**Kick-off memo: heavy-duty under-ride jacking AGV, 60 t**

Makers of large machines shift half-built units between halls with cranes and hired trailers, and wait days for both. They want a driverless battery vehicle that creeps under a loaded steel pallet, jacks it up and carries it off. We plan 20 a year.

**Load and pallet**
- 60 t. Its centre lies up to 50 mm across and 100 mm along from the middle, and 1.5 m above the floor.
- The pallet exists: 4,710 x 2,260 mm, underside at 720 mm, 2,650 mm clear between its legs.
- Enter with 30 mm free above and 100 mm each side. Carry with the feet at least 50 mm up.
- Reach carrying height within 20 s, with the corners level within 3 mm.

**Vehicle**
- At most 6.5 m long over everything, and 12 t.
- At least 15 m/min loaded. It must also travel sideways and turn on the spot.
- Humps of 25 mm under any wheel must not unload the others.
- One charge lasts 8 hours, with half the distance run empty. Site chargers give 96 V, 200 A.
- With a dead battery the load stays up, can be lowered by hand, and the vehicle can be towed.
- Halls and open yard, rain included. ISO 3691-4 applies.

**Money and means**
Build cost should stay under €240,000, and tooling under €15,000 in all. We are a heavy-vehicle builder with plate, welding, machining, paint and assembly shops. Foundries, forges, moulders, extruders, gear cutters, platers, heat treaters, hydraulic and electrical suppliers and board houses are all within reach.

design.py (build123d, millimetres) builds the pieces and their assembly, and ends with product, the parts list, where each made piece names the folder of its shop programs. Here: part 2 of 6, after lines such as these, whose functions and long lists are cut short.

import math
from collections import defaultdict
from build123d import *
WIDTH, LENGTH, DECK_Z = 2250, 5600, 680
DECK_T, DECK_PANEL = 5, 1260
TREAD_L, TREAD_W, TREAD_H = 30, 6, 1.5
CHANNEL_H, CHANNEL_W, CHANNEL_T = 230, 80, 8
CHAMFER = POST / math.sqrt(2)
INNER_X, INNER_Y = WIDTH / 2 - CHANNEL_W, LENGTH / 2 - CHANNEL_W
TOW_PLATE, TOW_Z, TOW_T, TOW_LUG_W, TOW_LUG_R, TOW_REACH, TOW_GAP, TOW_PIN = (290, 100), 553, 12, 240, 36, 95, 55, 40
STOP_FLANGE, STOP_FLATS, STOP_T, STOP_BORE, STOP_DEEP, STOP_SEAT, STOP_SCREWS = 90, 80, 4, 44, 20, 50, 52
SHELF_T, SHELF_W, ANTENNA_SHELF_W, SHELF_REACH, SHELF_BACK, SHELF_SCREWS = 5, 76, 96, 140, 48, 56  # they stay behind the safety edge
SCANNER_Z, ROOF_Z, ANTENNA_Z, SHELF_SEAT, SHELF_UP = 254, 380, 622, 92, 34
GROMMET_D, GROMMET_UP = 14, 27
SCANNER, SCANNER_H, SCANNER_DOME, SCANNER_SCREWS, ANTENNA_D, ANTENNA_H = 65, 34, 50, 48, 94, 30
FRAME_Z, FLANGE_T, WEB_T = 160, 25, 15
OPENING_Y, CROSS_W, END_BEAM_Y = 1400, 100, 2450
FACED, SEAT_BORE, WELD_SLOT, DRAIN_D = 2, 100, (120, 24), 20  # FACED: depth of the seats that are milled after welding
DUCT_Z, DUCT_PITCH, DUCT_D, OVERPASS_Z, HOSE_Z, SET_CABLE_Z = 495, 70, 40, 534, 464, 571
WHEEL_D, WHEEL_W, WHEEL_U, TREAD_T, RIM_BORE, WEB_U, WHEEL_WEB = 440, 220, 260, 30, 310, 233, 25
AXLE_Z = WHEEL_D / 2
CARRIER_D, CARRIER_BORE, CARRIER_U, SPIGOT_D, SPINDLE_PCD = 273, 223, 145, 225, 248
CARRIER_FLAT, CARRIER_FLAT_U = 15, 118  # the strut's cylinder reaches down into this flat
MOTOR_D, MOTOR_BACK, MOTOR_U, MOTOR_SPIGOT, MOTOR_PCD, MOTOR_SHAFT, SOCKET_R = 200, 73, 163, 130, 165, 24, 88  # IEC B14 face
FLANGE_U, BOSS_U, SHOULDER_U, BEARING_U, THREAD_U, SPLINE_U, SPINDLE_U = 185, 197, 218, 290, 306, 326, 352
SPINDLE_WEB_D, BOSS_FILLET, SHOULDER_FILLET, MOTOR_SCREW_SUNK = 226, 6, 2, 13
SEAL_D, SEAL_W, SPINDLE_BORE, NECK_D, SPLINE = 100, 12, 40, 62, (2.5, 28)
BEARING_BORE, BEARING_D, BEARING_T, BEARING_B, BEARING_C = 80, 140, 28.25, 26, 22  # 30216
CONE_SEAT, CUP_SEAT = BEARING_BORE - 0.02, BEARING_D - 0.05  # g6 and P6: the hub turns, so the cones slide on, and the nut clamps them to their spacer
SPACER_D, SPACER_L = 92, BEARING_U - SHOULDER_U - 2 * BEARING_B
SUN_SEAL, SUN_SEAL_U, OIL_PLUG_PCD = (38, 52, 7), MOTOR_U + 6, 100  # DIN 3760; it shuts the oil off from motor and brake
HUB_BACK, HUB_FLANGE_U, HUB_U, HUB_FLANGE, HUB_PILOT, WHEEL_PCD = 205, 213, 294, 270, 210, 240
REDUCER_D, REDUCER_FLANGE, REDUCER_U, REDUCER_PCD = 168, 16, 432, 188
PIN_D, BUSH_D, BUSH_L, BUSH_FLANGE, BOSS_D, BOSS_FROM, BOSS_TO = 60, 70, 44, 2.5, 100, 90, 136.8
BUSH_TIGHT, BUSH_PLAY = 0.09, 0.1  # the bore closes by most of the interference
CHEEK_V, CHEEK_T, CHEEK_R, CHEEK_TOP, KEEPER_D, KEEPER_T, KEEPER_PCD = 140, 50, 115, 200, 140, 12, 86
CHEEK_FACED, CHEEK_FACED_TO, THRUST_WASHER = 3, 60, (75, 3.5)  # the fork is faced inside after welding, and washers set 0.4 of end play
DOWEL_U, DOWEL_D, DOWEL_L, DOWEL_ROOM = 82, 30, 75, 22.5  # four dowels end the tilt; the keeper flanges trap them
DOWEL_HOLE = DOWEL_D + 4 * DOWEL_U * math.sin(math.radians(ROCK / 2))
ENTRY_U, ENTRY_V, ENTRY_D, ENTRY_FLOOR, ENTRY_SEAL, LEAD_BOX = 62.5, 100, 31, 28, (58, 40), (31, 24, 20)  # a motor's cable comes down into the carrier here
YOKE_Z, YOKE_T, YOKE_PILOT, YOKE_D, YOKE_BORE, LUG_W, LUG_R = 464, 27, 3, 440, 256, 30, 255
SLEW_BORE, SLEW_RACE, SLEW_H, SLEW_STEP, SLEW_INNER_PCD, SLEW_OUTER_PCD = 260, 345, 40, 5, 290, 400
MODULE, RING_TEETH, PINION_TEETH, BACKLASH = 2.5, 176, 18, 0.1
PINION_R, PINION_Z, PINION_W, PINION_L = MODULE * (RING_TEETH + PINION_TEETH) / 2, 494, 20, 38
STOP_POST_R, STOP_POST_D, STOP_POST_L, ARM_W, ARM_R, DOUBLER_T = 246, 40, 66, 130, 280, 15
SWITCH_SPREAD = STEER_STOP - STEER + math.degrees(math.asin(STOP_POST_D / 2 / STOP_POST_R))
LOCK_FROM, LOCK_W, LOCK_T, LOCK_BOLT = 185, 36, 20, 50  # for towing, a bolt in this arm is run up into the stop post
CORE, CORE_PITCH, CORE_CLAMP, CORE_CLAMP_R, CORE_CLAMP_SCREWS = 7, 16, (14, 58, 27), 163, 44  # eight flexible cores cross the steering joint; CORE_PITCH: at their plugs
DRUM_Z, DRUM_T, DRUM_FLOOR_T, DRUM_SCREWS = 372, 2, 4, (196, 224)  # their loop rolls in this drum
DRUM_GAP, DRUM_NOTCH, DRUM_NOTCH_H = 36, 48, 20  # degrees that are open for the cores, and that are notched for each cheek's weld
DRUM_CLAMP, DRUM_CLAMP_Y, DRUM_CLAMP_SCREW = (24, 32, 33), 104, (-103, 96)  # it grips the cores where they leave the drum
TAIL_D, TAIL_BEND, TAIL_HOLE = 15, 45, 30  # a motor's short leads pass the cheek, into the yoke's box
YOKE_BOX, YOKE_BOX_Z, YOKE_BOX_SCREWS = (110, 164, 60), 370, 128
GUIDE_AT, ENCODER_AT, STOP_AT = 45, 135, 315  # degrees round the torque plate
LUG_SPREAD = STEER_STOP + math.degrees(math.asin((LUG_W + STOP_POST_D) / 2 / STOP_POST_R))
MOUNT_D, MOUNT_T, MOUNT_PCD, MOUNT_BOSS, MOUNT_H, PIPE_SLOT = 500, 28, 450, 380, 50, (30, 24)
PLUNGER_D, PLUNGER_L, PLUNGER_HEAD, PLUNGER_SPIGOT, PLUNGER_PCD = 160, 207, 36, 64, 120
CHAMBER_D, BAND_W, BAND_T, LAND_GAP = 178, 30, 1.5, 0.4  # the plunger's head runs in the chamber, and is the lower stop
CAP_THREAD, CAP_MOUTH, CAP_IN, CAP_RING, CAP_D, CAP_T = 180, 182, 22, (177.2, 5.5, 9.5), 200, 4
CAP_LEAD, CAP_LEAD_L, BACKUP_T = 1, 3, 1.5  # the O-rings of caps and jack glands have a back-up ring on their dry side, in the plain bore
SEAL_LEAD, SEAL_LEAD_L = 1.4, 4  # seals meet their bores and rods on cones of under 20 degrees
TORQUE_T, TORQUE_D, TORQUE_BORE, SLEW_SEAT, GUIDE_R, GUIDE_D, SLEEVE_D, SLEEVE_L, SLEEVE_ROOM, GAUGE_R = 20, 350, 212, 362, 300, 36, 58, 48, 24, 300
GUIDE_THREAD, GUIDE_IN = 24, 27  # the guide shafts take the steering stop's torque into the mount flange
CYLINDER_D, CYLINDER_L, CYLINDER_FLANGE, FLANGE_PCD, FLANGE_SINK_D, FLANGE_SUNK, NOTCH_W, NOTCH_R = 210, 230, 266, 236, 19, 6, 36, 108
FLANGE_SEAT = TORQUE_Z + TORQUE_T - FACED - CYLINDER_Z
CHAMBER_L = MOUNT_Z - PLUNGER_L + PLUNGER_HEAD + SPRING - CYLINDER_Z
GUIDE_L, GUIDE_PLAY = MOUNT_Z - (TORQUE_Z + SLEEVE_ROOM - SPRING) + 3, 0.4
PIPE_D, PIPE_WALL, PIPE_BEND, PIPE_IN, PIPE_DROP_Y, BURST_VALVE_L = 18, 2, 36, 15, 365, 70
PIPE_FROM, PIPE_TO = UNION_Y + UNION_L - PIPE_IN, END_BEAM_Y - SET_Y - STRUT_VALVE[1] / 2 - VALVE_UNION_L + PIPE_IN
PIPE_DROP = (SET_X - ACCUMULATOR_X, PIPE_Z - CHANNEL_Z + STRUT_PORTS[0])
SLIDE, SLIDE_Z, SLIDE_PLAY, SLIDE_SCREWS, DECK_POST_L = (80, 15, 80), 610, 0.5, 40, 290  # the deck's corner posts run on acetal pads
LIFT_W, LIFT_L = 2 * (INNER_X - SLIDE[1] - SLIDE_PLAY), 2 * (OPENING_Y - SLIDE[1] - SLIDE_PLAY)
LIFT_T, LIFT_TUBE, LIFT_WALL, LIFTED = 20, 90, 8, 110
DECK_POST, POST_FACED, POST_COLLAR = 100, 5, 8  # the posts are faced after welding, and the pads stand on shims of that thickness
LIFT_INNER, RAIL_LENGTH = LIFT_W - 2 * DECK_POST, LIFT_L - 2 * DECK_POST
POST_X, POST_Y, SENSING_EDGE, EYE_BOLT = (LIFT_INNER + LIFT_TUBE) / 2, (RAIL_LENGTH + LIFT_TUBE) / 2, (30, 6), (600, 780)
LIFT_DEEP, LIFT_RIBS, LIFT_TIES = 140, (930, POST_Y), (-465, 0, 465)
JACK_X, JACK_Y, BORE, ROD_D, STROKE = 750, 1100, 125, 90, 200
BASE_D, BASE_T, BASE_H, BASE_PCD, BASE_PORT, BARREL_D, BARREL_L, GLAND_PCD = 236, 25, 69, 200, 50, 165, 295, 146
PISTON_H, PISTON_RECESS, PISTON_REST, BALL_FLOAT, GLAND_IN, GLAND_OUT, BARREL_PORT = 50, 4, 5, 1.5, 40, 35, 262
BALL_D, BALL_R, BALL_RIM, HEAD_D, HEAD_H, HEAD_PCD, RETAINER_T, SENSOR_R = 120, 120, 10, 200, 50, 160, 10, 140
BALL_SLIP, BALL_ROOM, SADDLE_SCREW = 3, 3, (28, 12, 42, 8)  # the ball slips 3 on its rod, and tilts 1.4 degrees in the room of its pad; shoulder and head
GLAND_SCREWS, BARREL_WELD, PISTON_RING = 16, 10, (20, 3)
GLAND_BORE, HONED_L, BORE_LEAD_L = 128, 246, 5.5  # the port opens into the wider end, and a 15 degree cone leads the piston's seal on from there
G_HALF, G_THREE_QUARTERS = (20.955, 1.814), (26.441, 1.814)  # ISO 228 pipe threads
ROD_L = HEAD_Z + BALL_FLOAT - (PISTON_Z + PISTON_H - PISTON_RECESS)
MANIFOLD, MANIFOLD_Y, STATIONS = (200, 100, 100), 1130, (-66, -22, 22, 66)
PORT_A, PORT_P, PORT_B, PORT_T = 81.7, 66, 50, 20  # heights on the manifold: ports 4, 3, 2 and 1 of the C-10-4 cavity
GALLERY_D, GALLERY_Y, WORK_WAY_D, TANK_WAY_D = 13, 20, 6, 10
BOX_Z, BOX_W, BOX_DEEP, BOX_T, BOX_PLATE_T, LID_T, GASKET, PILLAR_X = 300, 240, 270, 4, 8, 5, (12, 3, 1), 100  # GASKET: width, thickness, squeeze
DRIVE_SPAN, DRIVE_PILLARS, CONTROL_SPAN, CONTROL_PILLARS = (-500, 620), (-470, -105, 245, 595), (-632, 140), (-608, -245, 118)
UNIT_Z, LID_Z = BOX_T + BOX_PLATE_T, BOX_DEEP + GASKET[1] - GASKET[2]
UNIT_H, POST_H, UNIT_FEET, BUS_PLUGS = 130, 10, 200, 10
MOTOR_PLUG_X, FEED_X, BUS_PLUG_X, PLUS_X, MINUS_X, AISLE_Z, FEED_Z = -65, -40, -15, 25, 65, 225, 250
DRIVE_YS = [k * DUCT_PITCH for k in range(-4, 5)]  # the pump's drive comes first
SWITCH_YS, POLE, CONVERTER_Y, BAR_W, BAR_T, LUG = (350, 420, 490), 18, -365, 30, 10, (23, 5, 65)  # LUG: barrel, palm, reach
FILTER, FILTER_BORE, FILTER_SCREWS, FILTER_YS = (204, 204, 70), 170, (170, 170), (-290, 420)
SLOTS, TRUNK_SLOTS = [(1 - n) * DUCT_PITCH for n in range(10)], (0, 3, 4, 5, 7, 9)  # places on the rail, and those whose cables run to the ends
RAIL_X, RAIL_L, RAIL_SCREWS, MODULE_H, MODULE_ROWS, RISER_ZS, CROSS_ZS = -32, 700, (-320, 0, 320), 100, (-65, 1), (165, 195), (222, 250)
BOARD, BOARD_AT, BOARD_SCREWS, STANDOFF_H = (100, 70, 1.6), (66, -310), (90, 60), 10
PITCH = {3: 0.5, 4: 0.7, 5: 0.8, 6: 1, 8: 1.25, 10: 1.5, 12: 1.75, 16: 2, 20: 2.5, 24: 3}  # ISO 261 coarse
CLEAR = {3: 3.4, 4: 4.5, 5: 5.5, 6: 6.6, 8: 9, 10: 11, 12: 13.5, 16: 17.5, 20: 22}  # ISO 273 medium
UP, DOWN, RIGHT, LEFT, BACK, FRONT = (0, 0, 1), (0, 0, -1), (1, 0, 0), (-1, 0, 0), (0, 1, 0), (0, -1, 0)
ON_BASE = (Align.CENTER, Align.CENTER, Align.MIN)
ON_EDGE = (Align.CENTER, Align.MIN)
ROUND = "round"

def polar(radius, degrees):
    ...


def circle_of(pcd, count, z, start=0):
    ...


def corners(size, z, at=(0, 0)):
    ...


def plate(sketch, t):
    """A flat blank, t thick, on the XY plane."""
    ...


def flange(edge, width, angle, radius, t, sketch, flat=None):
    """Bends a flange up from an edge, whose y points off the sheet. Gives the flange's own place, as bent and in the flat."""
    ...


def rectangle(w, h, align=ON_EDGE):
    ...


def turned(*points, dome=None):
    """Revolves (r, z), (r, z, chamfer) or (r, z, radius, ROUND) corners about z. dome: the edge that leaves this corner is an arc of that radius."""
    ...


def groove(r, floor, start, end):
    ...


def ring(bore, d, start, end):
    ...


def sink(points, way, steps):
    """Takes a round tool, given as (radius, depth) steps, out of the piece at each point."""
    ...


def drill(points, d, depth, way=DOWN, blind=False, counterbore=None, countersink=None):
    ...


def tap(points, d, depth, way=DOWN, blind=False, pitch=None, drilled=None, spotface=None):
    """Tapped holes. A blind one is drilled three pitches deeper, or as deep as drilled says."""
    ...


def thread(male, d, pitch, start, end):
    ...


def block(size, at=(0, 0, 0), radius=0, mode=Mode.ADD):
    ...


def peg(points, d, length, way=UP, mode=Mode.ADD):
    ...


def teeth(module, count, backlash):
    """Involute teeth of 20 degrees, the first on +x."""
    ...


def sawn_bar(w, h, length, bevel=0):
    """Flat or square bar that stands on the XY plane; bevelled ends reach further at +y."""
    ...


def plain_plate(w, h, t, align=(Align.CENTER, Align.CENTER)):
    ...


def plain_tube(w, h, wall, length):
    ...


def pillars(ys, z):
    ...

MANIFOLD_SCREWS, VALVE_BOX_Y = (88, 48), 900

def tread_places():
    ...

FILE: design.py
def make_checker_deck():
    """The chamfered corners lie at -y. Each lozenge is pressed up through the sheet, so both faces have the same shape."""
    with BuildSketch() as outline:
        Rectangle(WIDTH, DECK_PANEL)
        chamfer(outline.vertices().group_by(Axis.Y)[0], CHAMFER)
    with BuildPart() as lozenge:
        with BuildSketch():
            Rectangle(TREAD_L + 2 * TREAD_H, TREAD_W + 2 * TREAD_H)
        extrude(amount=TREAD_H, taper=45)
    foot, *crown = lozenge.faces().sort_by(Axis.Z)
    rim, places = outline.face().outer_wire(), tread_places()
    skin = [Face(rim, [foot.outer_wire().moved(p) for p in places]), *[f.moved(p) for p in places for f in crown]]
    return Solid(Shell([*skin, *[f.moved(Pos(0, 0, DECK_T)) for f in skin], *[Face.extrude(e, (0, 0, DECK_T)) for e in rim.edges()]]))


COAMING_Y = LENGTH / 2 - DECK_PANEL


def make_deck_strip():
    return plain_plate(CHANNEL_W, 2 * COAMING_Y, DECK_T)


def make_deck_coaming():
    return plain_plate(2 * INNER_X, COAMING_Y - OPENING_Y, DECK_T)


def make_tow_plate():
    with BuildSketch() as outline:
        RectangleRounded(*TOW_PLATE, 5)
    with BuildPart() as part:
        plate(outline.sketch, TOW_T)
    return part.part


def make_tow_tie():
    return plain_plate(INNER_Y - END_BEAM_Y - CROSS_W / 2, 140, WEB_T)  # leads the pull to the end beam


def make_tow_lug():
    """The pin is the origin, and the root lies at +y."""
    rake = math.degrees(math.atan2(TOW_REACH, TOW_LUG_W / 2) - math.acos(TOW_LUG_R / math.hypot(TOW_REACH, TOW_LUG_W / 2)))
    with BuildSketch() as outline:
        Polygon(polar(TOW_LUG_R, rake), (TOW_LUG_W / 2, TOW_REACH), (-TOW_LUG_W / 2, TOW_REACH), polar(TOW_LUG_R, 180 - rake), align=None)
        Circle(TOW_LUG_R)
        Circle(TOW_PIN / 2 + 0.5, mode=Mode.SUBTRACT)
    with BuildPart() as lug:
        plate(outline.sketch, TOW_T)
    return lug.part


def make_tow_pin():
    long = TOW_GAP + 2 * TOW_T + 18
    with BuildPart() as pin:
        turned((0, -long), (TOW_PIN / 2, -long, 4), (TOW_PIN / 2, 0), (24, 0, 1), (24, 36, 3), (0, 36))
    return pin.part


def make_stop_cup():
    """Its flange bears on the XY plane."""
    floor = STOP_T - STOP_DEEP
    with BuildPart() as cup:
        turned((11.25, floor - 2), (STOP_SEAT / 2 - 0.25, floor - 2, 0.8), (STOP_SEAT / 2 - 0.25, 0), (STOP_FLANGE / 2, 0), (STOP_FLANGE / 2, STOP_T, 1),
               (STOP_BORE / 2, STOP_T, 1), (STOP_BORE / 2, floor), (11.25, floor))
        with Locations((0, STOP_FLATS / 2 + 10), (0, -STOP_FLATS / 2 - 10)):
            Box(STOP_FLANGE, 20, 4 * STOP_T, mode=Mode.SUBTRACT)
        drill(corners((STOP_SCREWS, STOP_SCREWS), STOP_T), CLEAR[4], STOP_T)
    return cup.part


def shelf(wide, cable, seat_screws=(), sides=0):
    """A bracket on a chamfer: the wall is the XZ plane, and the shelf reaches to -y."""
    bend, nose = 2 * SHELF_T, wide / 2 - 2
    with BuildSketch() as base:
        with Locations((0, -bend)):
            Rectangle(wide, SHELF_REACH - bend, align=(Align.CENTER, Align.MAX))
        fillet(base.vertices().group_by(Axis.Y)[0], nose)
        if seat_screws:
            with Locations(*seat_screws):
                Circle(2.5, mode=Mode.SUBTRACT)
    with BuildSketch() as back:
        Rectangle(wide, SHELF_BACK - bend, align=ON_EDGE)
        with Locations((0, SHELF_UP - bend)), GridLocations(SHELF_SCREWS, 0, 2, 1):
            Circle(3.5, mode=Mode.SUBTRACT)
        if cable:
            with Locations((0, GROMMET_UP - bend)):
                Circle(GROMMET_D / 2, mode=Mode.SUBTRACT)
    with BuildPart() as part:
        plate(base.sketch, SHELF_T)
        flange(Pos(0, -bend), wide, 90, SHELF_T, SHELF_T, back.sketch)
        start, long = bend + 4, SHELF_REACH - nose - bend - 4
        for s in (-1, 1) if sides else ():
            flange(Location((s * wide / 2, -start - long / 2), -s * 90), long, 90, SHELF_T, SHELF_T, rectangle(long, sides - bend))
    return part.part


SEAT_SCREWS = [(s * SCANNER_SCREWS / 2, -SHELF_SEAT) for s in (-1, 1)]


def make_scanner_cradle():
    return shelf(SHELF_W, True, SEAT_SCREWS, 32)


def make_scanner_roof():
    return shelf(SHELF_W, False)


def make_antenna_shelf():
    return shelf(ANTENNA_SHELF_W, True, SEAT_SCREWS)


# ---------------------------------------------------------------- lifting deck and jacks

def make_lift_plate():
    """One half of the deck; the seam is the x axis."""
    with BuildSketch() as outline:
        Rectangle(LIFT_W, LIFT_L / 2, align=ON_EDGE)
        fillet(outline.vertices().group_by(Axis.Y)[-1], 9)
    with BuildPart() as part:
        plate(outline.sketch, LIFT_T)
        drill([(s * JACK_X + x, JACK_Y + y, z) for s in (-1, 1) for x, y, z in circle_of(HEAD_PCD, 4, LIFT_T, 45)], CLEAR[12], LIFT_T, countersink=27)
        tap([(s * EYE_BOLT[0], EYE_BOLT[1], LIFT_T) for s in (-1, 1)], 20, LIFT_T)  # for eye bolts
    return part.part


def make_lift_rail():
    return plain_tube(LIFT_TUBE, LIFT_DEEP, LIFT_WALL, RAIL_LENGTH)


def make_deck_post():
    """Its sliding faces, at +x and +y, are milled in the welded deck."""
    with BuildPart() as part:
        sawn_bar(DECK_POST, DECK_POST, DECK_POST_L)
        with Locations((DECK_POST - POST_FACED, 0), (0, DECK_POST - POST_FACED)):
            Box(DECK_POST, DECK_POST, DECK_POST_L - POST_COLLAR, align=ON_BASE, mode=Mode.SUBTRACT)
    return part.part


SLIDE_HOLES, SLIDE_SUNK = [(s * SLIDE_SCREWS / 2, -SLIDE[1] / 2, SLIDE[2] / 2) for s in (-1, 1)], 2


def make_slide_pad():
    """Its back lies at +y; the bevels lead the post in."""
    with BuildPart() as pad:
        sawn_bar(*SLIDE, 45)
        drill(SLIDE_HOLES, CLEAR[6], SLIDE[1], BACK, countersink=13.5 + 2 * SLIDE_SUNK)
    return pad.part


def make_slide_shim():
    """Drawn at its nominal thickness. Frame and deck are measured, and each pack is made up from 1 to 9 mm, in steps of 0.5, to give its pad the play."""
    with BuildSketch() as outline:
        Rectangle(SLIDE[0], SLIDE[2] + SLIDE[1])
        with GridLocations(SLIDE_SCREWS, 0, 2, 1):
            Circle(CLEAR[6] / 2, mode=Mode.SUBTRACT)
    with BuildPart() as shim:
        plate(outline.sketch, POST_FACED)
    return shim.part


def make_lift_rib():
    return plain_tube(LIFT_TUBE, LIFT_TUBE, LIFT_WALL, LIFT_INNER)


def make_lift_stringer():
    return plain_tube(LIFT_TUBE, LIFT_DEEP, LIFT_WALL, 2 * LIFT_RIBS[0] - LIFT_TUBE)


def make_lift_tie():
    return plain_tube(LIFT_TUBE, LIFT_TUBE, LIFT_WALL, 2 * JACK_X - LIFT_TUBE)


SPOTFACE = (32, 2.5)  # seats a G1/2 fitting


def make_jack_base():
    top = BASE_H + PISTON_REST
    with BuildPart() as base:
        turned((0, 0), (BASE_D / 2, 0, 1), (BASE_D / 2, BASE_T, 1), (BARREL_D / 2, BASE_T), (BARREL_D / 2, BASE_H), (BORE / 2 - 0.1, BASE_H), (BORE / 2 - 0.1, top, 1), (0, top))
        drill(circle_of(BASE_PCD, 8, 0, 22.5), CLEAR[16], BASE_T, UP)
        tap([(0, BARREL_D / 2, BASE_PORT)], G_HALF[0], 18, FRONT, True, G_HALF[1], 50, SPOTFACE)
        drill([(0, 42, top)], 12, top - BASE_PORT, blind=True)
    return base.part


def gland_screws(z):
    return circle_of(GLAND_PCD, GLAND_SCREWS, z, 180 / GLAND_SCREWS)


def make_jack_barrel():
    with BuildPart() as barrel:
        turned((BORE / 2, 0, 0.5), (BARREL_D / 2, 0, BARREL_WELD), (BARREL_D / 2, BARREL_L, 1),
               (GLAND_BORE / 2 + SEAL_LEAD, BARREL_L), (GLAND_BORE / 2, BARREL_L - SEAL_LEAD_L), (GLAND_BORE / 2, HONED_L + BORE_LEAD_L), (BORE / 2, HONED_L))
        tap(gland_screws(BARREL_L), 8, 20, blind=True)
        tap([(0, -BARREL_D / 2, BARREL_PORT)], G_HALF[0], 16, BACK, False, G_HALF[1], 23, SPOTFACE)
    return barrel.part


PISTON_SEAL, PISTON_BAND = (109.5, 33, 39.3), (122, 5, 20)  # groove diameter, from, to; ISO 7425-1


def make_jack_piston():
    """The hollow in its underside lets the oil under it when it rests; the step in its top takes the rod's O-ring."""
    r, seat = BORE / 2 - 0.25, PISTON_H - PISTON_RECESS
    with BuildPart() as piston:
        turned((16.5, 2), (50, 2), (50, 0), (r, 0, 1), *groove(r, PISTON_BAND[0] / 2, *PISTON_BAND[1:]), *groove(r, PISTON_SEAL[0] / 2, *PISTON_SEAL[1:]), (r, PISTON_H, 1),
               (ROD_D / 2, PISTON_H, 0.5), (ROD_D / 2, seat), (13.9, seat), (13.9, seat - 2.3), (10.25, seat - 2.3), (10.25, 21), (16.5, 21))
    return piston.part


def make_jack_rod():
    r = ROD_D / 2 - 0.05
    with BuildPart() as rod:
        turned((0, 0), (r, 0, 1), (r, ROD_L - SEAL_LEAD_L), (r - SEAL_LEAD, ROD_L), (0, ROD_L))
        tap([(0, 0, 0)], 20, 40, UP, True)
        tap([(0, 0, ROD_L)], 24, 36, DOWN, True)
    return rod.part


ROD_BAND, ROD_SEAL, ROD_WIPER, GLAND_RING = (93, 8, 33), (105, 44, 55), (98, 64, 70), (121.6, 27, 32.4)  # ISO 5597 and 6195


def bore_grooves(r, *grooves):
    """Corners of a bore's grooves, from its top down."""
    return [p for d, start, end in grooves for p in groove(r, d / 2, end, start)]


def make_jack_gland():
    r, top, fit = ROD_D / 2 + 0.25, GLAND_IN + GLAND_OUT, GLAND_BORE / 2 - 0.05
    with BuildPart() as gland:
        turned((r, 0, 1), (59.5, 0, 1), (59.5, 18), (fit, 18, 1.5), *groove(fit, GLAND_RING[0] / 2, GLAND_RING[1], GLAND_RING[2] + BACKUP_T), (fit, GLAND_IN), (BARREL_D / 2, GLAND_IN), (BARREL_D / 2, top, 1),
               (r, top, 0.5), *bore_grooves(r, ROD_WIPER, ROD_SEAL, ROD_BAND))
        drill(gland_screws(top), CLEAR[8], GLAND_OUT, counterbore=(15, 10))
    return gland.part


def crown(r):
    """Height of the jack head's sphere over the rod's end, at radius r."""
    return BALL_RIM + math.sqrt(BALL_R ** 2 - r ** 2) - math.sqrt(BALL_R ** 2 - (BALL_D / 2) ** 2)


def make_jack_ball():
    """It lies on the rod's end on grease, and slips under the saddle screw's head."""
    shoulder, high, head, _ = SADDLE_SCREW
    bore, recess, floor = shoulder / 2 + BALL_SLIP, head / 2 + BALL_SLIP + 0.5, high - 0.3
    with BuildPart() as ball:
        turned((bore, 0, 0.5), (BALL_D / 2, 0, 0.5), (BALL_D / 2, BALL_RIM), (recess + 2, crown(recess + 2)), (recess, crown(recess + 2)), (recess, floor), (bore, floor), dome=((BALL_D / 2, BALL_RIM), -BALL_R))
    return ball.part


def make_saddle_screw():
    """Its shoulder bears on the XY plane."""
    shoulder, high, head, head_t = SADDLE_SCREW
    with BuildPart() as screw:
        turned((0, -30), (12, -30, 2), (12, -6), (9.8, -6), (9.8, 0), (shoulder / 2, 0), (shoulder / 2, high), (head / 2, high), (head / 2, high + head_t, 1), (0, high + head_t))
        thread(True, 24, PITCH[24], (0, 0, -30), (0, 0, -6))
        drill(circle_of(shoulder - 2, 2, high + head_t), 6, 4, blind=True)  # for a pin spanner
    return screw.part


def make_jack_pad():
    r = BALL_D / 2 + BALL_ROOM
    with BuildPart() as pad:
        turned((r, 0, 0.5), (HEAD_D / 2, 0, 1), (HEAD_D / 2, HEAD_H, 1), (12.5, HEAD_H), (12.5, BALL_FLOAT + crown(12.5)), (r, BALL_FLOAT + crown(r)), dome=((12.5, BALL_FLOAT + crown(12.5)), BALL_R))
        drill(circle_of(HEAD_PCD, 4, HEAD_H), CLEAR[10], HEAD_H, counterbore=(18, 15))
        tap(circle_of(HEAD_PCD, 4, HEAD_H, 45), 12, 25, blind=True)
    return pad.part


def make_jack_retainer():
    with BuildSketch() as outline:
        Circle(HEAD_D / 2)
        SlotCenterPoint((-SENSOR_R / 2, 0), (0, 0), 32)
        Circle(ROD_D / 2 + BALL_SLIP + BALL_ROOM, mode=Mode.SUBTRACT)
    with BuildPart() as retainer:
        plate(outline.sketch, RETAINER_T)
        tap(circle_of(HEAD_PCD, 4, RETAINER_T), 10, RETAINER_T)
        tap([(-SENSOR_R, 0, RETAINER_T)], 8, RETAINER_T)
    return retainer.part


# ---------------------------------------------------------------- suspension and steering

# These holes hold the plates on the mill
MOUNT_CLAMPS, YOKE_CLAMPS = circle_of(320, 4, MOUNT_H, 45), circle_of(304, 4, YOKE_T + YOKE_PILOT, 22.5)
TORQUE_CLAMPS = [(*polar(198, a), TORQUE_T) for a in (GUIDE_AT - 8, GUIDE_AT + 8, ENCODER_AT, GUIDE_AT + 172, GUIDE_AT + 188)]


def plunger_screws(z):
    """Eight, evenly spread from one side of the pipe's slot round to the other."""
    return [(*polar(PLUNGER_PCD / 2, 120 + 300 * k / 7), z) for k in range(8)]


def make_mount_flange():
    """Its boss stands in the wheel pad's hole; the pipe's slot opens to +y."""
    with BuildSketch() as outline:
        Circle(MOUNT_D / 2)
        SlotCenterToCenter(2 * GUIDE_R, 64, rotation=GUIDE_AT)
    with BuildSketch(Plane.XY.offset(MOUNT_T)) as rim:
        Circle(MOUNT_D)
        Circle(MOUNT_BOSS / 2, mode=Mode.SUBTRACT)
    with BuildPart() as part:
        plate(outline.sketch, MOUNT_H)
        extrude(rim.sketch, amount=MOUNT_H, mode=Mode.SUBTRACT)
        peg([(0, 0, 0)], PLUNGER_SPIGOT, MOUNT_H, mode=Mode.SUBTRACT)
        block((PIPE_SLOT[0], MOUNT_D, PIPE_SLOT[1]), (0, MOUNT_D / 2, 0), mode=Mode.SUBTRACT)
        drill(MOUNT_CLAMPS, CLEAR[6], MOUNT_H)
        drill(circle_of(MOUNT_PCD, 16, MOUNT_T, 11.25), CLEAR[20], MOUNT_T)
        drill(plunger_screws(MOUNT_H), CLEAR[20], MOUNT_H, counterbore=(33, 21))
        tap(circle_of(2 * GUIDE_R, 2, MOUNT_T, GUIDE_AT), GUIDE_THREAD, MOUNT_T)
    return part.part


HEAD_BAND = (CHAMBER_D - 2 * BAND_T, 3 - PLUNGER_L, 3 - PLUNGER_L + BAND_W)


def make_plunger():
    """Its shoulder is the XY plane. The cross hole lets the oil round the head, so that the rod's area carries."""
    r, head, spigot, stop = PLUNGER_D / 2 - 0.05, CHAMBER_D / 2 - LAND_GAP, PLUNGER_SPIGOT / 2 - 0.04, PLUNGER_HEAD - PLUNGER_L
    with BuildPart() as plunger:
        turned((0, -PLUNGER_L), (head, -PLUNGER_L, 1), *groove(head, HEAD_BAND[0] / 2, *HEAD_BAND[1:]), (head, stop, 0.5), (r, stop),
               (r, -SEAL_LEAD_L), (r - SEAL_LEAD, 0), (spigot, 0), (spigot, MOUNT_H - 2, 1), (0, MOUNT_H - 2))
        drill([(0, 0, -PLUNGER_L)], 25, PLUNGER_L + PIPE_SLOT[1] / 2, UP, True, (40, 36))
        tap(plunger_screws(0), 20, 35, blind=True)
        tap([(0, PLUNGER_SPIGOT / 2, PIPE_SLOT[1] / 2)], G_HALF[0], 18, FRONT, True, G_HALF[1], 30, (22, 2))  # ISO 7, Rp 1/2
        drill([(0, PLUNGER_D / 2, stop + 8)], 10, PLUNGER_D / 2 - 10, FRONT, True)
    return plunger.part


# The upper guide band lies above the seal, as far from the head's band as the cylinder allows
SPRING_WIPER, SPRING_BAND, SPRING_SEAL = (168, 221, 227), (PLUNGER_D + 2 * BAND_T, 189, 189 + BAND_W), (175, 173, 185)


def strut_screws(pcd, z):
    return circle_of(pcd, 12, z, 15)


def make_spring_cylinder():
    """The cables' notch opens to -x."""
    r, chamber, mouth, pilot = PLUNGER_D / 2 + LAND_GAP, CHAMBER_D / 2, CAP_RING[2] + 0.3, TORQUE_BORE / 2 - 0.04
    with BuildPart() as cylinder:
        turned((CAP_MOUTH / 2 + CAP_LEAD, 0), (CYLINDER_D / 2, 0, 1), (CYLINDER_D / 2, FLANGE_SEAT - TORQUE_T), (pilot, FLANGE_SEAT - TORQUE_T + 2), (pilot, FLANGE_SEAT), (CYLINDER_FLANGE / 2, FLANGE_SEAT), (CYLINDER_FLANGE / 2, CYLINDER_L, 1),
               (r, CYLINDER_L, 0.5), *bore_grooves(r, SPRING_WIPER, SPRING_BAND, SPRING_SEAL), (r, CHAMBER_L, 0.5), (chamber, CHAMBER_L), (chamber, mouth), (CAP_MOUTH / 2, mouth), (CAP_MOUTH / 2, CAP_LEAD_L))
        peg([(0, 0, mouth)], CAP_THREAD, CAP_IN + 4 - mouth, mode=Mode.SUBTRACT)
        thread(False, CAP_THREAD, 2, (0, 0, mouth), (0, 0, CAP_IN + 4))
        block((CYLINDER_FLANGE, NOTCH_W, CYLINDER_L), (-NOTCH_R - CYLINDER_FLANGE / 2, 0, 0), 10, Mode.SUBTRACT)
        tap(strut_screws(FLANGE_PCD, CYLINDER_L), 12, CYLINDER_L - FLANGE_SEAT)
    return cylinder.part


def make_cylinder_cap():
    """Its flange bears on the XY plane."""
    land, (floor, start, end) = CAP_MOUTH / 2 - 0.05, CAP_RING
    with BuildPart() as cap:
        turned((0, -CAP_T), (CAP_D / 2, -CAP_T, 1), (CAP_D / 2, 0), (land, 0), *groove(land, floor / 2, start - BACKUP_T, end)[:3], (CAP_THREAD / 2, end), (CAP_THREAD / 2, CAP_IN, 1.5), (0, CAP_IN))
        thread(True, CAP_THREAD, 2, (0, 0, end), (0, 0, CAP_IN))
        drill(circle_of(150, 2, -CAP_T), 10, 8, UP, True)  # for a pin spanner
    return cap.part


SET_BOX_R, SET_BOX_SCREWS, ENCODER_SCREWS, FLANGE_ROOM = 212, 96, 48, CYLINDER_FLANGE + 4


def along(degrees, *radii):
    return [(*polar(r, degrees), TORQUE_T) for r in radii]


def make_torque_plate():
    """Its underside is faced round a pilot for the slewing ring, and its top for the cylinder's flange."""
    with BuildSketch() as outline:
        Circle(TORQUE_D / 2)
        SlotCenterToCenter(2 * GUIDE_R, 84, rotation=GUIDE_AT)
        SlotCenterPoint(polar(GAUGE_R / 2, ENCODER_AT), (0, 0), 52)
        with Locations(Location(polar(ARM_R / 2, STOP_AT), STOP_AT)):
            RectangleRounded(ARM_R, ARM_W, 16)
        Circle(TORQUE_BORE / 2 - 2, mode=Mode.SUBTRACT)
        RectangleRounded(SLEW_BORE / 2 + 9, NOTCH_W, 8, align=(Align.MAX, Align.CENTER), mode=Mode.SUBTRACT)
        with Locations(polar(STOP_POST_R, STOP_AT)):
            Circle(STOP_POST_D / 2 + 0.2, mode=Mode.SUBTRACT)
        with Locations(polar(PINION_R, ENCODER_AT)):
            Circle(10.2, mode=Mode.SUBTRACT)
    with BuildSketch() as seat:
        Circle(SLEW_SEAT / 2)
        Circle(SLEW_BORE / 2 - 0.05, mode=Mode.SUBTRACT)
    with BuildPart() as part:
        plate(outline.sketch, TORQUE_T)
        drill(TORQUE_CLAMPS, CLEAR[6], TORQUE_T)
        extrude(seat.sketch, amount=FACED, mode=Mode.SUBTRACT)
        peg([(0, 0, TORQUE_T)], FLANGE_ROOM, FACED, DOWN, Mode.SUBTRACT)
        peg([(0, 0, 0)], TORQUE_BORE, TORQUE_T, mode=Mode.SUBTRACT)
        peg(circle_of(2 * GUIDE_R, 2, 0, GUIDE_AT), SLEEVE_D, TORQUE_T, mode=Mode.SUBTRACT)
        drill(strut_screws(FLANGE_PCD, 0), CLEAR[12], TORQUE_T, UP, counterbore=(FLANGE_SINK_D, FLANGE_SUNK))
        drill(strut_screws(SLEW_INNER_PCD, TORQUE_T), CLEAR[12], TORQUE_T)
        tap(along(ENCODER_AT, PINION_R - ENCODER_SCREWS / 2, PINION_R + ENCODER_SCREWS / 2) + along(GUIDE_AT, SET_BOX_R - SET_BOX_SCREWS / 2, SET_BOX_R + SET_BOX_SCREWS / 2), 4, 11, blind=True)
        tap([(-CORE_CLAMP_R, s * CORE_CLAMP_SCREWS / 2, TORQUE_T) for s in (-1, 1)], 4, 11, blind=True)
        tap(along(STOP_AT - SWITCH_SPREAD, STOP_POST_R) + along(STOP_AT + SWITCH_SPREAD, STOP_POST_R), 12, TORQUE_T, pitch=1)
        tap(along(ENCODER_AT, GAUGE_R), 18, TORQUE_T, pitch=1)
    return part.part


def make_guide_sleeve():
    """Its collar bears on the XY plane from below; the shaft's head runs in the wide end."""
    r = SLEEVE_D / 2 + 0.04
    with BuildPart() as sleeve:
        turned((23, -5, 0.5), (35, -5, 0.5), (35, 0), (r, 0), (r, TORQUE_T + 2), (r - 0.5, TORQUE_T + 4), (r - 0.5, SLEEVE_L, 1), (GUIDE_D / 2, SLEEVE_L, 0.5), (GUIDE_D / 2, SLEEVE_ROOM), (23, SLEEVE_ROOM))
    return sleeve.part


def make_guide_shaft():
    """Its shoulder is the XY plane."""
    r, end, crest, neck = (GUIDE_D - GUIDE_PLAY) / 2, -GUIDE_L - 10, GUIDE_THREAD / 2, GUIDE_THREAD / 2 - 2.2
    with BuildPart() as shaft:
        turned((0, end), (21, end, 1), (21, -GUIDE_L), (r, -GUIDE_L), (r, 0, 0.5), (neck, 0), (neck, 5), (crest, 5), (crest, GUIDE_IN, 2), (0, GUIDE_IN))
        thread(True, GUIDE_THREAD, PITCH[GUIDE_THREAD], (0, 0, 5), (0, 0, GUIDE_IN))
        with Locations((0, 28, end), (0, -28, end)):
            Box(60, 20, 10, align=ON_BASE, mode=Mode.SUBTRACT)  # 36 across flats
    return shaft.part


def make_stop_post():
    """The torque plate's underside is the XY plane."""
    top = TORQUE_T + DOUBLER_T
    with BuildPart() as part:
        turned((0, -STOP_POST_L), (STOP_POST_D / 2, -STOP_POST_L, 1), (STOP_POST_D / 2, top, 6), (0, top))
        drill([(0, 0, -STOP_POST_L)], 17, 16, UP, True)  # takes the lock bolt
    return part.part


def make_lock_arm():
    """It lies along x under the yoke's ring; with the wheels straight ahead, its bolt stands under the stop post."""
    with BuildSketch() as outline:
        with Locations((LOCK_FROM, 0)):
            RectangleRounded(STOP_POST_R + LOCK_W / 2 - LOCK_FROM, LOCK_W, 6, align=(Align.MIN, Align.CENTER))
    with BuildPart() as arm:
        plate(outline.sketch, LOCK_T)
        tap([(STOP_POST_R, 0, 0)], 16, LOCK_T, UP)
    return arm.part


def make_stop_doubler():
    """It stiffens the post's arm, which lies along x, and passes between the limit switches."""
    root, waist, neck = ARM_W / 2 - 7, STOP_POST_R - 32, STOP_POST_D / 2 + 7
    half = [(SLEW_BORE / 2, root), (waist, root), (waist + 18, neck), (STOP_POST_R + neck, neck)]
    with BuildSketch() as outline:
        Polygon(*[(x, -y) for x, y in half], *half[::-1], align=None)
        Circle(SLEW_SEAT / 2 - 11, mode=Mode.SUBTRACT)
        with Locations((STOP_POST_R, 0)):
            Circle(STOP_POST_D / 2 + 0.2, mode=Mode.SUBTRACT)
    with BuildPart() as doubler:
        plate(outline.sketch, DOUBLER_T)
    return doubler.part


def make_encoder_pinion():
    tip = MODULE * (PINION_TEETH + 2) / 2
    with BuildPart() as pinion:
        turned((5, 0, 0.3), (tip, 0), (tip, PINION_W), (13, PINION_W), (13, PINION_L, 0.5), (5, PINION_L, 0.3))
        extrude(teeth(MODULE, PINION_TEETH, BACKLASH), amount=PINION_L, mode=Mode.INTERSECT)
        tap([(13, 0, PINION_L - 8)], 4, 10, LEFT)
    return pinion.part


def gear_screws(z):
    return circle_of(SLEW_OUTER_PCD, 16, z, 11.25)


def make_yoke_ring():
    """Its top is faced round a pilot for the slewing ring."""
    with BuildSketch() as outline:
        Circle(YOKE_D / 2)
        for s in (-1, 1):
            with Locations(Rot(0, 0, STOP_AT + s * LUG_SPREAD)):
                Rectangle(LUG_R, LUG_W, align=(Align.MIN, Align.CENTER))
        Circle(YOKE_BORE / 2, mode=Mode.SUBTRACT)
    with BuildSketch(Plane.XY.offset(YOKE_T)) as seat:
        Circle(YOKE_D)
        Circle(SLEW_RACE / 2, mode=Mode.SUBTRACT)
    with BuildPart() as part:
        plate(outline.sketch, YOKE_T + YOKE_PILOT)
        drill(YOKE_CLAMPS, CLEAR[6], YOKE_T + YOKE_PILOT)
        extrude(seat.sketch, amount=YOKE_PILOT, mode=Mode.SUBTRACT)
        tap(gear_screws(YOKE_T), 12, YOKE_T)
        tap(corners(DRUM_SCREWS, 0), 6, 18, UP, True)
    return part.part


def make_cable_drum():
    """A rolled strip. The cores leave by its gap at -x, and the notches in its top pass the cheeks' welds."""
    high = YOKE_Z - DRUM_Z
    with BuildPart() as drum:
        ring(YOKE_BORE, YOKE_BORE + 2 * DRUM_T, 0, high)
        for middle, wide, deep in ((180 - DRUM_GAP / 2, DRUM_GAP, high), (90, DRUM_NOTCH, DRUM_NOTCH_H), (270, DRUM_NOTCH, DRUM_NOTCH_H)):
            with BuildSketch(Plane.XY.offset(high)):
                Polygon((0, 0), polar(YOKE_BORE, middle - wide / 2), polar(YOKE_BORE, middle + wide / 2), align=None)
            extrude(amount=-deep, mode=Mode.SUBTRACT)
    return drum.part

def make_drum_floor():
    """The cores run out along its side at -x, and are clamped to it there."""
    r, side = YOKE_BORE / 2 + DRUM_T, 44
    with BuildSketch() as outline:
        Circle(r)
        with GridLocations(2 * r + 2 - side, 0, 2, 1):
            RectangleRounded(side, DRUM_SCREWS[1] + 24, 10)
        Circle(CYLINDER_D / 2 + 3, mode=Mode.SUBTRACT)
        with Locations(*corners(DRUM_SCREWS, 0)):
            Circle(3.5, mode=Mode.SUBTRACT)
        with Locations(DRUM_CLAMP_SCREW):
            Circle(CLEAR[5] / 2, mode=Mode.SUBTRACT)
    with BuildPart() as floor:
        plate(outline.sketch, DRUM_FLOOR_T)
    return floor.part


TAIL_UP = sum(ENTRY_SEAL) + TAIL_BEND  # over the axle


def make_yoke_cheek():
    """The pin's axis is z; the outer face is on top."""
    high = YOKE_Z - AXLE_Z
    with BuildSketch() as outline:
        Polygon((CHEEK_R, 0), (CHEEK_TOP / 2, high), (-CHEEK_TOP / 2, high), (-CHEEK_R, 0), align=None)
        with BuildLine():
            Line((-CHEEK_R, 0), (CHEEK_R, 0))
            CenterArc((0, 0), CHEEK_R, 180, 180)
        make_face()
    with BuildPart() as cheek:
        plate(outline.sketch, CHEEK_T)
        block((3 * CHEEK_R, 2 * CHEEK_R, CHEEK_FACED), (0, CHEEK_FACED_TO - CHEEK_R, 0), mode=Mode.SUBTRACT)
        peg([(0, 0, 0)], PIN_D, CHEEK_T, mode=Mode.SUBTRACT)
        peg(circle_of(2 * DOWEL_U, 2, 0), DOWEL_D, CHEEK_T, mode=Mode.SUBTRACT)
        tap(circle_of(KEEPER_PCD, 4, CHEEK_T, 45), 10, 22, blind=True)
        drill([(s * ENTRY_U, TAIL_UP, CHEEK_T) for s in (-1, 1)], TAIL_HOLE, CHEEK_T)
        tap([(0, YOKE_BOX_Z - AXLE_Z + s * YOKE_BOX_SCREWS / 2, CHEEK_T) for s in (-1, 1)], 6, 15, blind=True)
    return cheek.part


def make_strut_pipe():
    """Both ends run along z: the one from the strut's union, the other into the strut valve."""
    drop, first = math.hypot(*PIPE_DROP), PIPE_DROP_Y - PIPE_FROM
    with BuildPart() as pipe:
        with BuildLine(Plane.XZ):
            FilletPolyline((0, 0), (0, first), (drop, first), (drop, PIPE_TO - PIPE_FROM), radius=PIPE_BEND)
        with BuildSketch():
            Circle(PIPE_D / 2)
            Circle(PIPE_D / 2 - PIPE_WALL, mode=Mode.SUBTRACT)
        sweep()
    return pipe.part


# ---------------------------------------------------------------- rocker and wheel drive; z runs along the axle from the set's middle

def spindle_screws(u):
    return circle_of(SPINDLE_PCD, 8, u, 22.5)


def make_carrier_tube():
    """The trunnions lie along y; the cables come in from +x, which is the top, and the drain is below."""
    r, bore = CARRIER_D / 2, CARRIER_BORE / 2
    with BuildPart() as carrier:
        turned((SPIGOT_D / 2, -CARRIER_U, 0.5), (r, -CARRIER_U), (r, CARRIER_U), (SPIGOT_D / 2, CARRIER_U, 0.5), (SPIGOT_D / 2, CARRIER_U - 10), (bore, CARRIER_U - 10), (bore, 10 - CARRIER_U), (SPIGOT_D / 2, 10 - CARRIER_U))
        block((2 * CARRIER_FLAT, CARRIER_D, 2 * CARRIER_FLAT_U), (r, 0, -CARRIER_FLAT_U), mode=Mode.SUBTRACT)
        for s in (-1, 1):
            tap(spindle_screws(s * CARRIER_U), 12, 24, (0, 0, -s), True)
            peg([(0, s * r, 0)], BOSS_D, 50, (0, -s, 0), Mode.SUBTRACT)
            peg([(0, s * r, u) for u in (-DOWEL_U, DOWEL_U)], DOWEL_HOLE, DOWEL_ROOM, (0, -s, 0), Mode.SUBTRACT)
            peg([(ENTRY_FLOOR, ENTRY_V, s * ENTRY_U)], ENTRY_D, r, RIGHT, Mode.SUBTRACT)
        tap([(-r, 0, 0)], 12, r - bore + 1, RIGHT, pitch=1.5, spotface=(20, 1))
    return carrier.part


def make_trunnion_boss():
    long = BOSS_TO - BOSS_FROM
    with BuildPart() as boss:
        turned((BUSH_D / 2, 0, 0.5), (BOSS_D / 2 - 0.1, 0, 1), (BOSS_D / 2 - 0.1, long, 0.5), (BUSH_D / 2, long, 1))
    return boss.part


def make_rocker_bush():
    bore, r = (PIN_D + BUSH_PLAY) / 2, (BUSH_D + BUSH_TIGHT) / 2
    with BuildPart() as bush:
        turned((bore, -BUSH_L, 0.5), (r, -BUSH_L, 1), (r, 0), (43, 0), (43, BUSH_FLANGE, 0.5), (bore, BUSH_FLANGE, 1))
    return bush.part


PIN_L, PIN_RELIEF = CHEEK_V + CHEEK_T - BOSS_FROM - 2, 4.15


def make_rocker_pin():
    """The keeper flange bears on the XY plane."""
    r = PIN_D / 2 - 0.03
    with BuildPart() as pin:
        turned((0, -PIN_L), (r, -PIN_L, 2), *groove(r, r - 0.6, -PIN_RELIEF, 0)[:3], (KEEPER_D / 2, 0), (KEEPER_D / 2, KEEPER_T, 1), (0, KEEPER_T))
        drill(circle_of(KEEPER_PCD, 4, KEEPER_T, 45), CLEAR[10], KEEPER_T)
        tap([(0, 0, KEEPER_T)], 12, 9, blind=True, pitch=1, drilled=84)
        drill([(r, 0, -70)], 5, r, LEFT, True)  # grease leaves at the top, which bears no load
    return pin.part


def make_spindle():
    back, seat, tip = CARRIER_U - 8, CONE_SEAT / 2, SPLINE[0] * (SPLINE[1] + 2) / 2
    spigot = SPIGOT_D / 2 - 0.15  # the carrier is a little oval after welding
    with BuildPart() as spindle:
        turned((MOTOR_D / 2 + 2, back, 0.5), (spigot, back, 1), (spigot, CARRIER_U), (CARRIER_D / 2, CARRIER_U), (CARRIER_D / 2, FLANGE_U, 1), (SPINDLE_WEB_D / 2, FLANGE_U), (SPINDLE_WEB_D / 2, BOSS_U, 1),
               (SEAL_D / 2, BOSS_U, BOSS_FILLET, ROUND), (SEAL_D / 2, SHOULDER_U, 1), (seat, SHOULDER_U, SHOULDER_FILLET, ROUND),
               (seat, BEARING_U - 3), (BEARING_BORE / 2 - 0.05, BEARING_U - 2), (BEARING_BORE / 2 - 0.05, THREAD_U, 1.5), (NECK_D / 2, THREAD_U), (NECK_D / 2, SPLINE_U), (tip, SPLINE_U), (tip, SPINDLE_U),
               (SPINDLE_BORE / 2, SPINDLE_U, 1), (SPINDLE_BORE / 2, SUN_SEAL_U + SUN_SEAL[2]), (SUN_SEAL[1] / 2, SUN_SEAL_U + SUN_SEAL[2]), (SUN_SEAL[1] / 2, MOTOR_U + 4, 0.8),
               (MOTOR_SPIGOT / 2, MOTOR_U + 4), (MOTOR_SPIGOT / 2, MOTOR_U, 0.5), (MOTOR_D / 2 + 2, MOTOR_U, SHOULDER_FILLET, ROUND))
        thread(True, BEARING_BORE, 2, (0, 0, BEARING_U - 2), (0, 0, THREAD_U))
        peg([(0, 0, SPLINE_U)], 2 * tip + 2, SPINDLE_U - SPLINE_U, mode=Mode.SUBTRACT)
        extrude(Pos(0, 0, SPLINE_U) * teeth(*SPLINE, BACKLASH), amount=SPINDLE_U - SPLINE_U)
        sink([(0, 0, SPINDLE_U)], DOWN, [(SPINDLE_BORE / 2 + 1, 0), (SPINDLE_BORE / 2, 1), (SPINDLE_BORE / 2, SPINDLE_U - SPLINE_U)])
        drill(spindle_screws(FLANGE_U), CLEAR[12], FLANGE_U - CARRIER_U)
        drill(circle_of(MOTOR_PCD, 4, BOSS_U), CLEAR[10], BOSS_U - MOTOR_U, counterbore=(18, MOTOR_SCREW_SUNK))
    return spindle.part


def make_bearing_spacer():
    """It is faced to suit each hub, for 0.05 of end play."""
    bore = BEARING_BORE / 2 + 0.1
    with BuildPart() as spacer:
        turned((bore, 0, 0.5), (SPACER_D / 2, 0, 0.5), (SPACER_D / 2, SPACER_L, 0.5), (bore, SPACER_L, 0.5))
    return spacer.part


def make_hub():
    r, inner, outer = CUP_SEAT / 2, SHOULDER_U + BEARING_T, BEARING_U - BEARING_T
    with BuildPart() as hub:
        turned((r, HUB_BACK, 1), (85, HUB_BACK, 1), (85, HUB_FLANGE_U), (HUB_FLANGE / 2, HUB_FLANGE_U, 1), (HUB_FLANGE / 2, WEB_U, 1), (HUB_PILOT / 2 - 0.04, WEB_U), (HUB_PILOT / 2 - 0.04, HUB_U, 1.5),
               (r, HUB_U, 1), (r, outer), (63, outer), (63, inner), (r, inner))
        tap(circle_of(WHEEL_PCD, 10, HUB_FLANGE_U), 16, WEB_U - HUB_FLANGE_U, UP)
        tap(circle_of(REDUCER_PCD, 10, HUB_U, 18), 12, 24, blind=True)
    return hub.part


# ---------------------------------------------------------------- manifold and electrical boxes

PORT, CAVITY = (18, 1.5), (22.225, 1.814)  # ISO 9974 ports; the 7/8-14 UNF thread of a C-10-4 cavity
CAVITY_STEPS, CAVITY_MOUTH, LEAD_IN = ((20.5, 22.2), (19.05, 38.1), (17.46, 54), (15.88, 63.5)), 25.2, 30  # diameter and depth; no seal crosses a port
# The outer stations work the jacks through A and B; the inner ones the suspensions through A alone, with a tank port for each strut's relief.
A_PORTS, B_PORTS = [(x, MANIFOLD[1] / 2, PORT_A) for x in STATIONS], [(x, -MANIFOLD[1] / 2, PORT_B) for x in STATIONS[::3]]
T_PORTS = [(x, MANIFOLD[1] / 2, PORT_T) for x in STATIONS[1:3]]
P_WAYS = [(x, MANIFOLD[1] / 2, PORT_P) for x in STATIONS]  # from the gallery to each cavity; their mouths are plugged
GALLERIES = ((GALLERY_Y, PORT_P), (0, PORT_T))


def lead_ins():
    """Radius at the mouth, depth of the mouth and radius at the foot of the cones that the cartridge's seals enter by."""
    return [(CAVITY_MOUTH / 2, 0, CAVITY_STEPS[0][0] / 2), *[(d / 2 - 0.2, deep, below / 2) for (d, deep), (below, _) in zip(CAVITY_STEPS, CAVITY_STEPS[1:])]]


def make_manifold():
    long, wide, high = MANIFOLD
    mouths, cavity = [(x, 0, high) for x in STATIONS], []
    for (mouth, top, r), (_, deep) in zip(lead_ins(), CAVITY_STEPS):
        cavity += [(mouth, top), (r, top + (mouth - r) / math.tan(math.radians(LEAD_IN))), (r, deep)]
    with BuildPart() as manifold:
        block(MANIFOLD)
        sink(mouths, DOWN, cavity)
        tap(mouths, CAVITY[0], 14, pitch=CAVITY[1])
        drill(mouths, GALLERY_D, high - PORT_T, blind=True)
        sides = [([(s * long / 2, y, z) for y, z in GALLERIES], (-s, 0, 0), GALLERY_D, long / 2 + 0.5) for s in (-1, 1)]
        sides += [(A_PORTS, FRONT, WORK_WAY_D, wide / 2 - 6), (B_PORTS, BACK, WORK_WAY_D, wide / 2 - 6), (T_PORTS, FRONT, TANK_WAY_D, wide / 2 - 2)]
        for ports, inward, d, deep in sides:
            tap(ports, PORT[0], 14, inward, True, PORT[1])
            drill(ports, d, deep, inward, True)
        drill(P_WAYS, WORK_WAY_D, wide / 2 - 6, FRONT, True)
        tap(corners(MANIFOLD_SCREWS, 0), 8, 16, UP, True)
    return manifold.part


def box_sheet(span, pillar_ys, inset):
    with BuildSketch() as outline:
        with Locations((0, sum(span) / 2)):
            RectangleRounded(BOX_W - 2 * inset, span[1] - span[0] - 2 * inset, 4)
        with Locations(*pillars(pillar_ys, 0)):
            Circle(CLEAR[8] / 2, mode=Mode.SUBTRACT)
    return outline.sketch


def box_shell(span, pillar_ys):
    """Back and bottom."""
    bend, long, middle = 2 * BOX_T, span[1] - span[0], sum(span) / 2
    with BuildSketch() as back:
        with Locations((-bend / 2, middle)):
            Rectangle(BOX_W - bend, long)
        with Locations(*pillars(pillar_ys, 0)):
            Circle(CLEAR[8] / 2, mode=Mode.SUBTRACT)
    with BuildPart() as box:
        plate(back.sketch, BOX_T)
        flange(Location((BOX_W / 2 - bend, middle), -90), long, 90, BOX_T, BOX_T, rectangle(long, BOX_DEEP - bend))
    return box.part


def box_hood(span, glands):
    """Top and both ends. The top's outer face is the XY plane, and the lid lies at -x. glands: (thread, places in the box, outward)."""
    bend, deep, middle = 2 * BOX_T, BOX_DEEP - BOX_T, -(BOX_DEEP + BOX_T) / 2
    with BuildSketch() as top:
        with Locations((middle, sum(span) / 2)):
            Rectangle(deep, span[1] - span[0] - 2 * bend)
    with BuildPart() as hood:
        plate(top.sketch, BOX_T)
        for y, s in zip(span, (-1, 1)):
            with BuildSketch() as end:
                Rectangle(deep, BOX_W - BOX_T - bend, align=ON_EDGE)
                fillet(end.vertices().group_by(Axis.Y)[-1].sort_by(Axis.X)[s > 0], BOX_T)
            flange(Location((middle, y - s * bend), 90 - s * 90), deep, 90, BOX_T, BOX_T, end.sketch)
        for d, places, (out_x, out_y, _) in glands:
            tap([(-z, y, x + BOX_W / 2) for x, y, z in places], d, BOX_T, (0, -out_y, -out_x), pitch=1.5)
    return hood.part


UNIT_SCREWS = [(s * UNIT_FEET / 2, y) for y in (*DRIVE_YS, *SWITCH_YS, CONVERTER_Y) for s in (-1, 1)]
BAR_END, BAR_Z = SWITCH_YS[0] - POLE, UNIT_Z + UNIT_H + POST_H
MINUS_LUG, PLUS_LUG = (MINUS_X, -BAR_END, BAR_Z + BAR_T), (PLUS_X, SWITCH_YS[2] + POLE, BAR_Z)
DRIVE_GLANDS = dict(motor=(32, [(-BOX_W / 2, y, AISLE_Z) for y in DRIVE_YS[1:]], LEFT), pump=(32, [(MOTOR_PLUG_X, DRIVE_SPAN[0], AISLE_Z)], FRONT),
                    minus=(32, [(MINUS_X, DRIVE_SPAN[0], MINUS_LUG[2] + LUG[0] / 2)], FRONT), plus=(32, [(PLUS_X, DRIVE_SPAN[1], PLUS_LUG[2] + LUG[0] / 2)], BACK),
                    cross=(16, [(BUS_PLUG_X, DRIVE_SPAN[1], AISLE_Z), (FEED_X, DRIVE_SPAN[1], FEED_Z)], BACK))
CONTROL_GLANDS = dict(trunk=(16, [(-BOX_W / 2, SLOTS[n], z) for n in TRUNK_SLOTS for z in RISER_ZS], LEFT), cross=(16, [(x, CONTROL_SPAN[0], z) for x in MODULE_ROWS for z in CROSS_ZS], FRONT))
RAIL_Y = (SLOTS[0] + SLOTS[-1]) / 2
RAIL_HOLES = [(RAIL_X, RAIL_Y + y) for y in RAIL_SCREWS]
BOARD_HOLES = corners(BOARD_SCREWS[::-1], 0, BOARD_AT)
FILTER_HOLES = [p for y in FILTER_YS for p in corners(FILTER_SCREWS, 0, (0, y))]


def make_drive_box():
    return box_shell(DRIVE_SPAN, DRIVE_PILLARS)


def make_control_box():
    return box_shell(CONTROL_SPAN, CONTROL_PILLARS)


def make_drive_hood():
    return box_hood(DRIVE_SPAN, DRIVE_GLANDS.values())


def make_control_hood():
    return box_hood(CONTROL_SPAN, CONTROL_GLANDS.values())


def make_drive_panel():
    with BuildPart() as panel:
        plate(box_sheet(DRIVE_SPAN, DRIVE_PILLARS, 2 * BOX_T), BOX_PLATE_T)
        tap([(x, y, BOX_PLATE_T) for x, y in UNIT_SCREWS], 5, BOX_PLATE_T)
    return panel.part


def make_control_panel():
    with BuildPart() as panel:
        plate(box_sheet(CONTROL_SPAN, CONTROL_PILLARS, 2 * BOX_T), BOX_PLATE_T)
        tap([(x, y, BOX_PLATE_T) for x, y in RAIL_HOLES], 5, BOX_PLATE_T)
        tap([(x, y, BOX_PLATE_T) for x, y, _ in BOARD_HOLES], 3, BOX_PLATE_T)
    return panel.part


def make_drive_lid():
    with BuildSketch() as outline:
        add(box_sheet(DRIVE_SPAN, DRIVE_PILLARS, -2))
        with Locations(*[(0, y) for y in FILTER_YS]):
            Circle(FILTER_BORE / 2, mode=Mode.SUBTRACT)
        with Locations(*FILTER_HOLES):
            Circle(CLEAR[5] / 2, mode=Mode.SUBTRACT)
    with BuildPart() as lid:
        plate(outline.sketch, LID_T)
    return lid.part


def make_control_lid():
    with BuildPart() as lid:
        plate(box_sheet(CONTROL_SPAN, CONTROL_PILLARS, -2), LID_T)
    return lid.part


def copper_bar(holes):
    with BuildSketch() as outline:
        with Locations((0, (holes[0] + holes[-1]) / 2)):
            RectangleRounded(BAR_W, holes[-1] - holes[0] + BAR_W, 3)
        with Locations(*[(0, y) for y in holes]):
            Circle(CLEAR[8] / 2, mode=Mode.SUBTRACT)
    with BuildPart() as bar:
        plate(outline.sketch, BAR_T)
    return bar.part


def make_busbar():
    return copper_bar([*DRIVE_YS, BAR_END])


def make_link_bar():
    return copper_bar([POLE, DUCT_PITCH - POLE])


def make_motion_controller():
    with BuildPart() as board:
        block(BOARD, radius=3)
        peg(corners(BOARD_SCREWS, 0), 3.2, BOARD[2], mode=Mode.SUBTRACT)
    return board.part
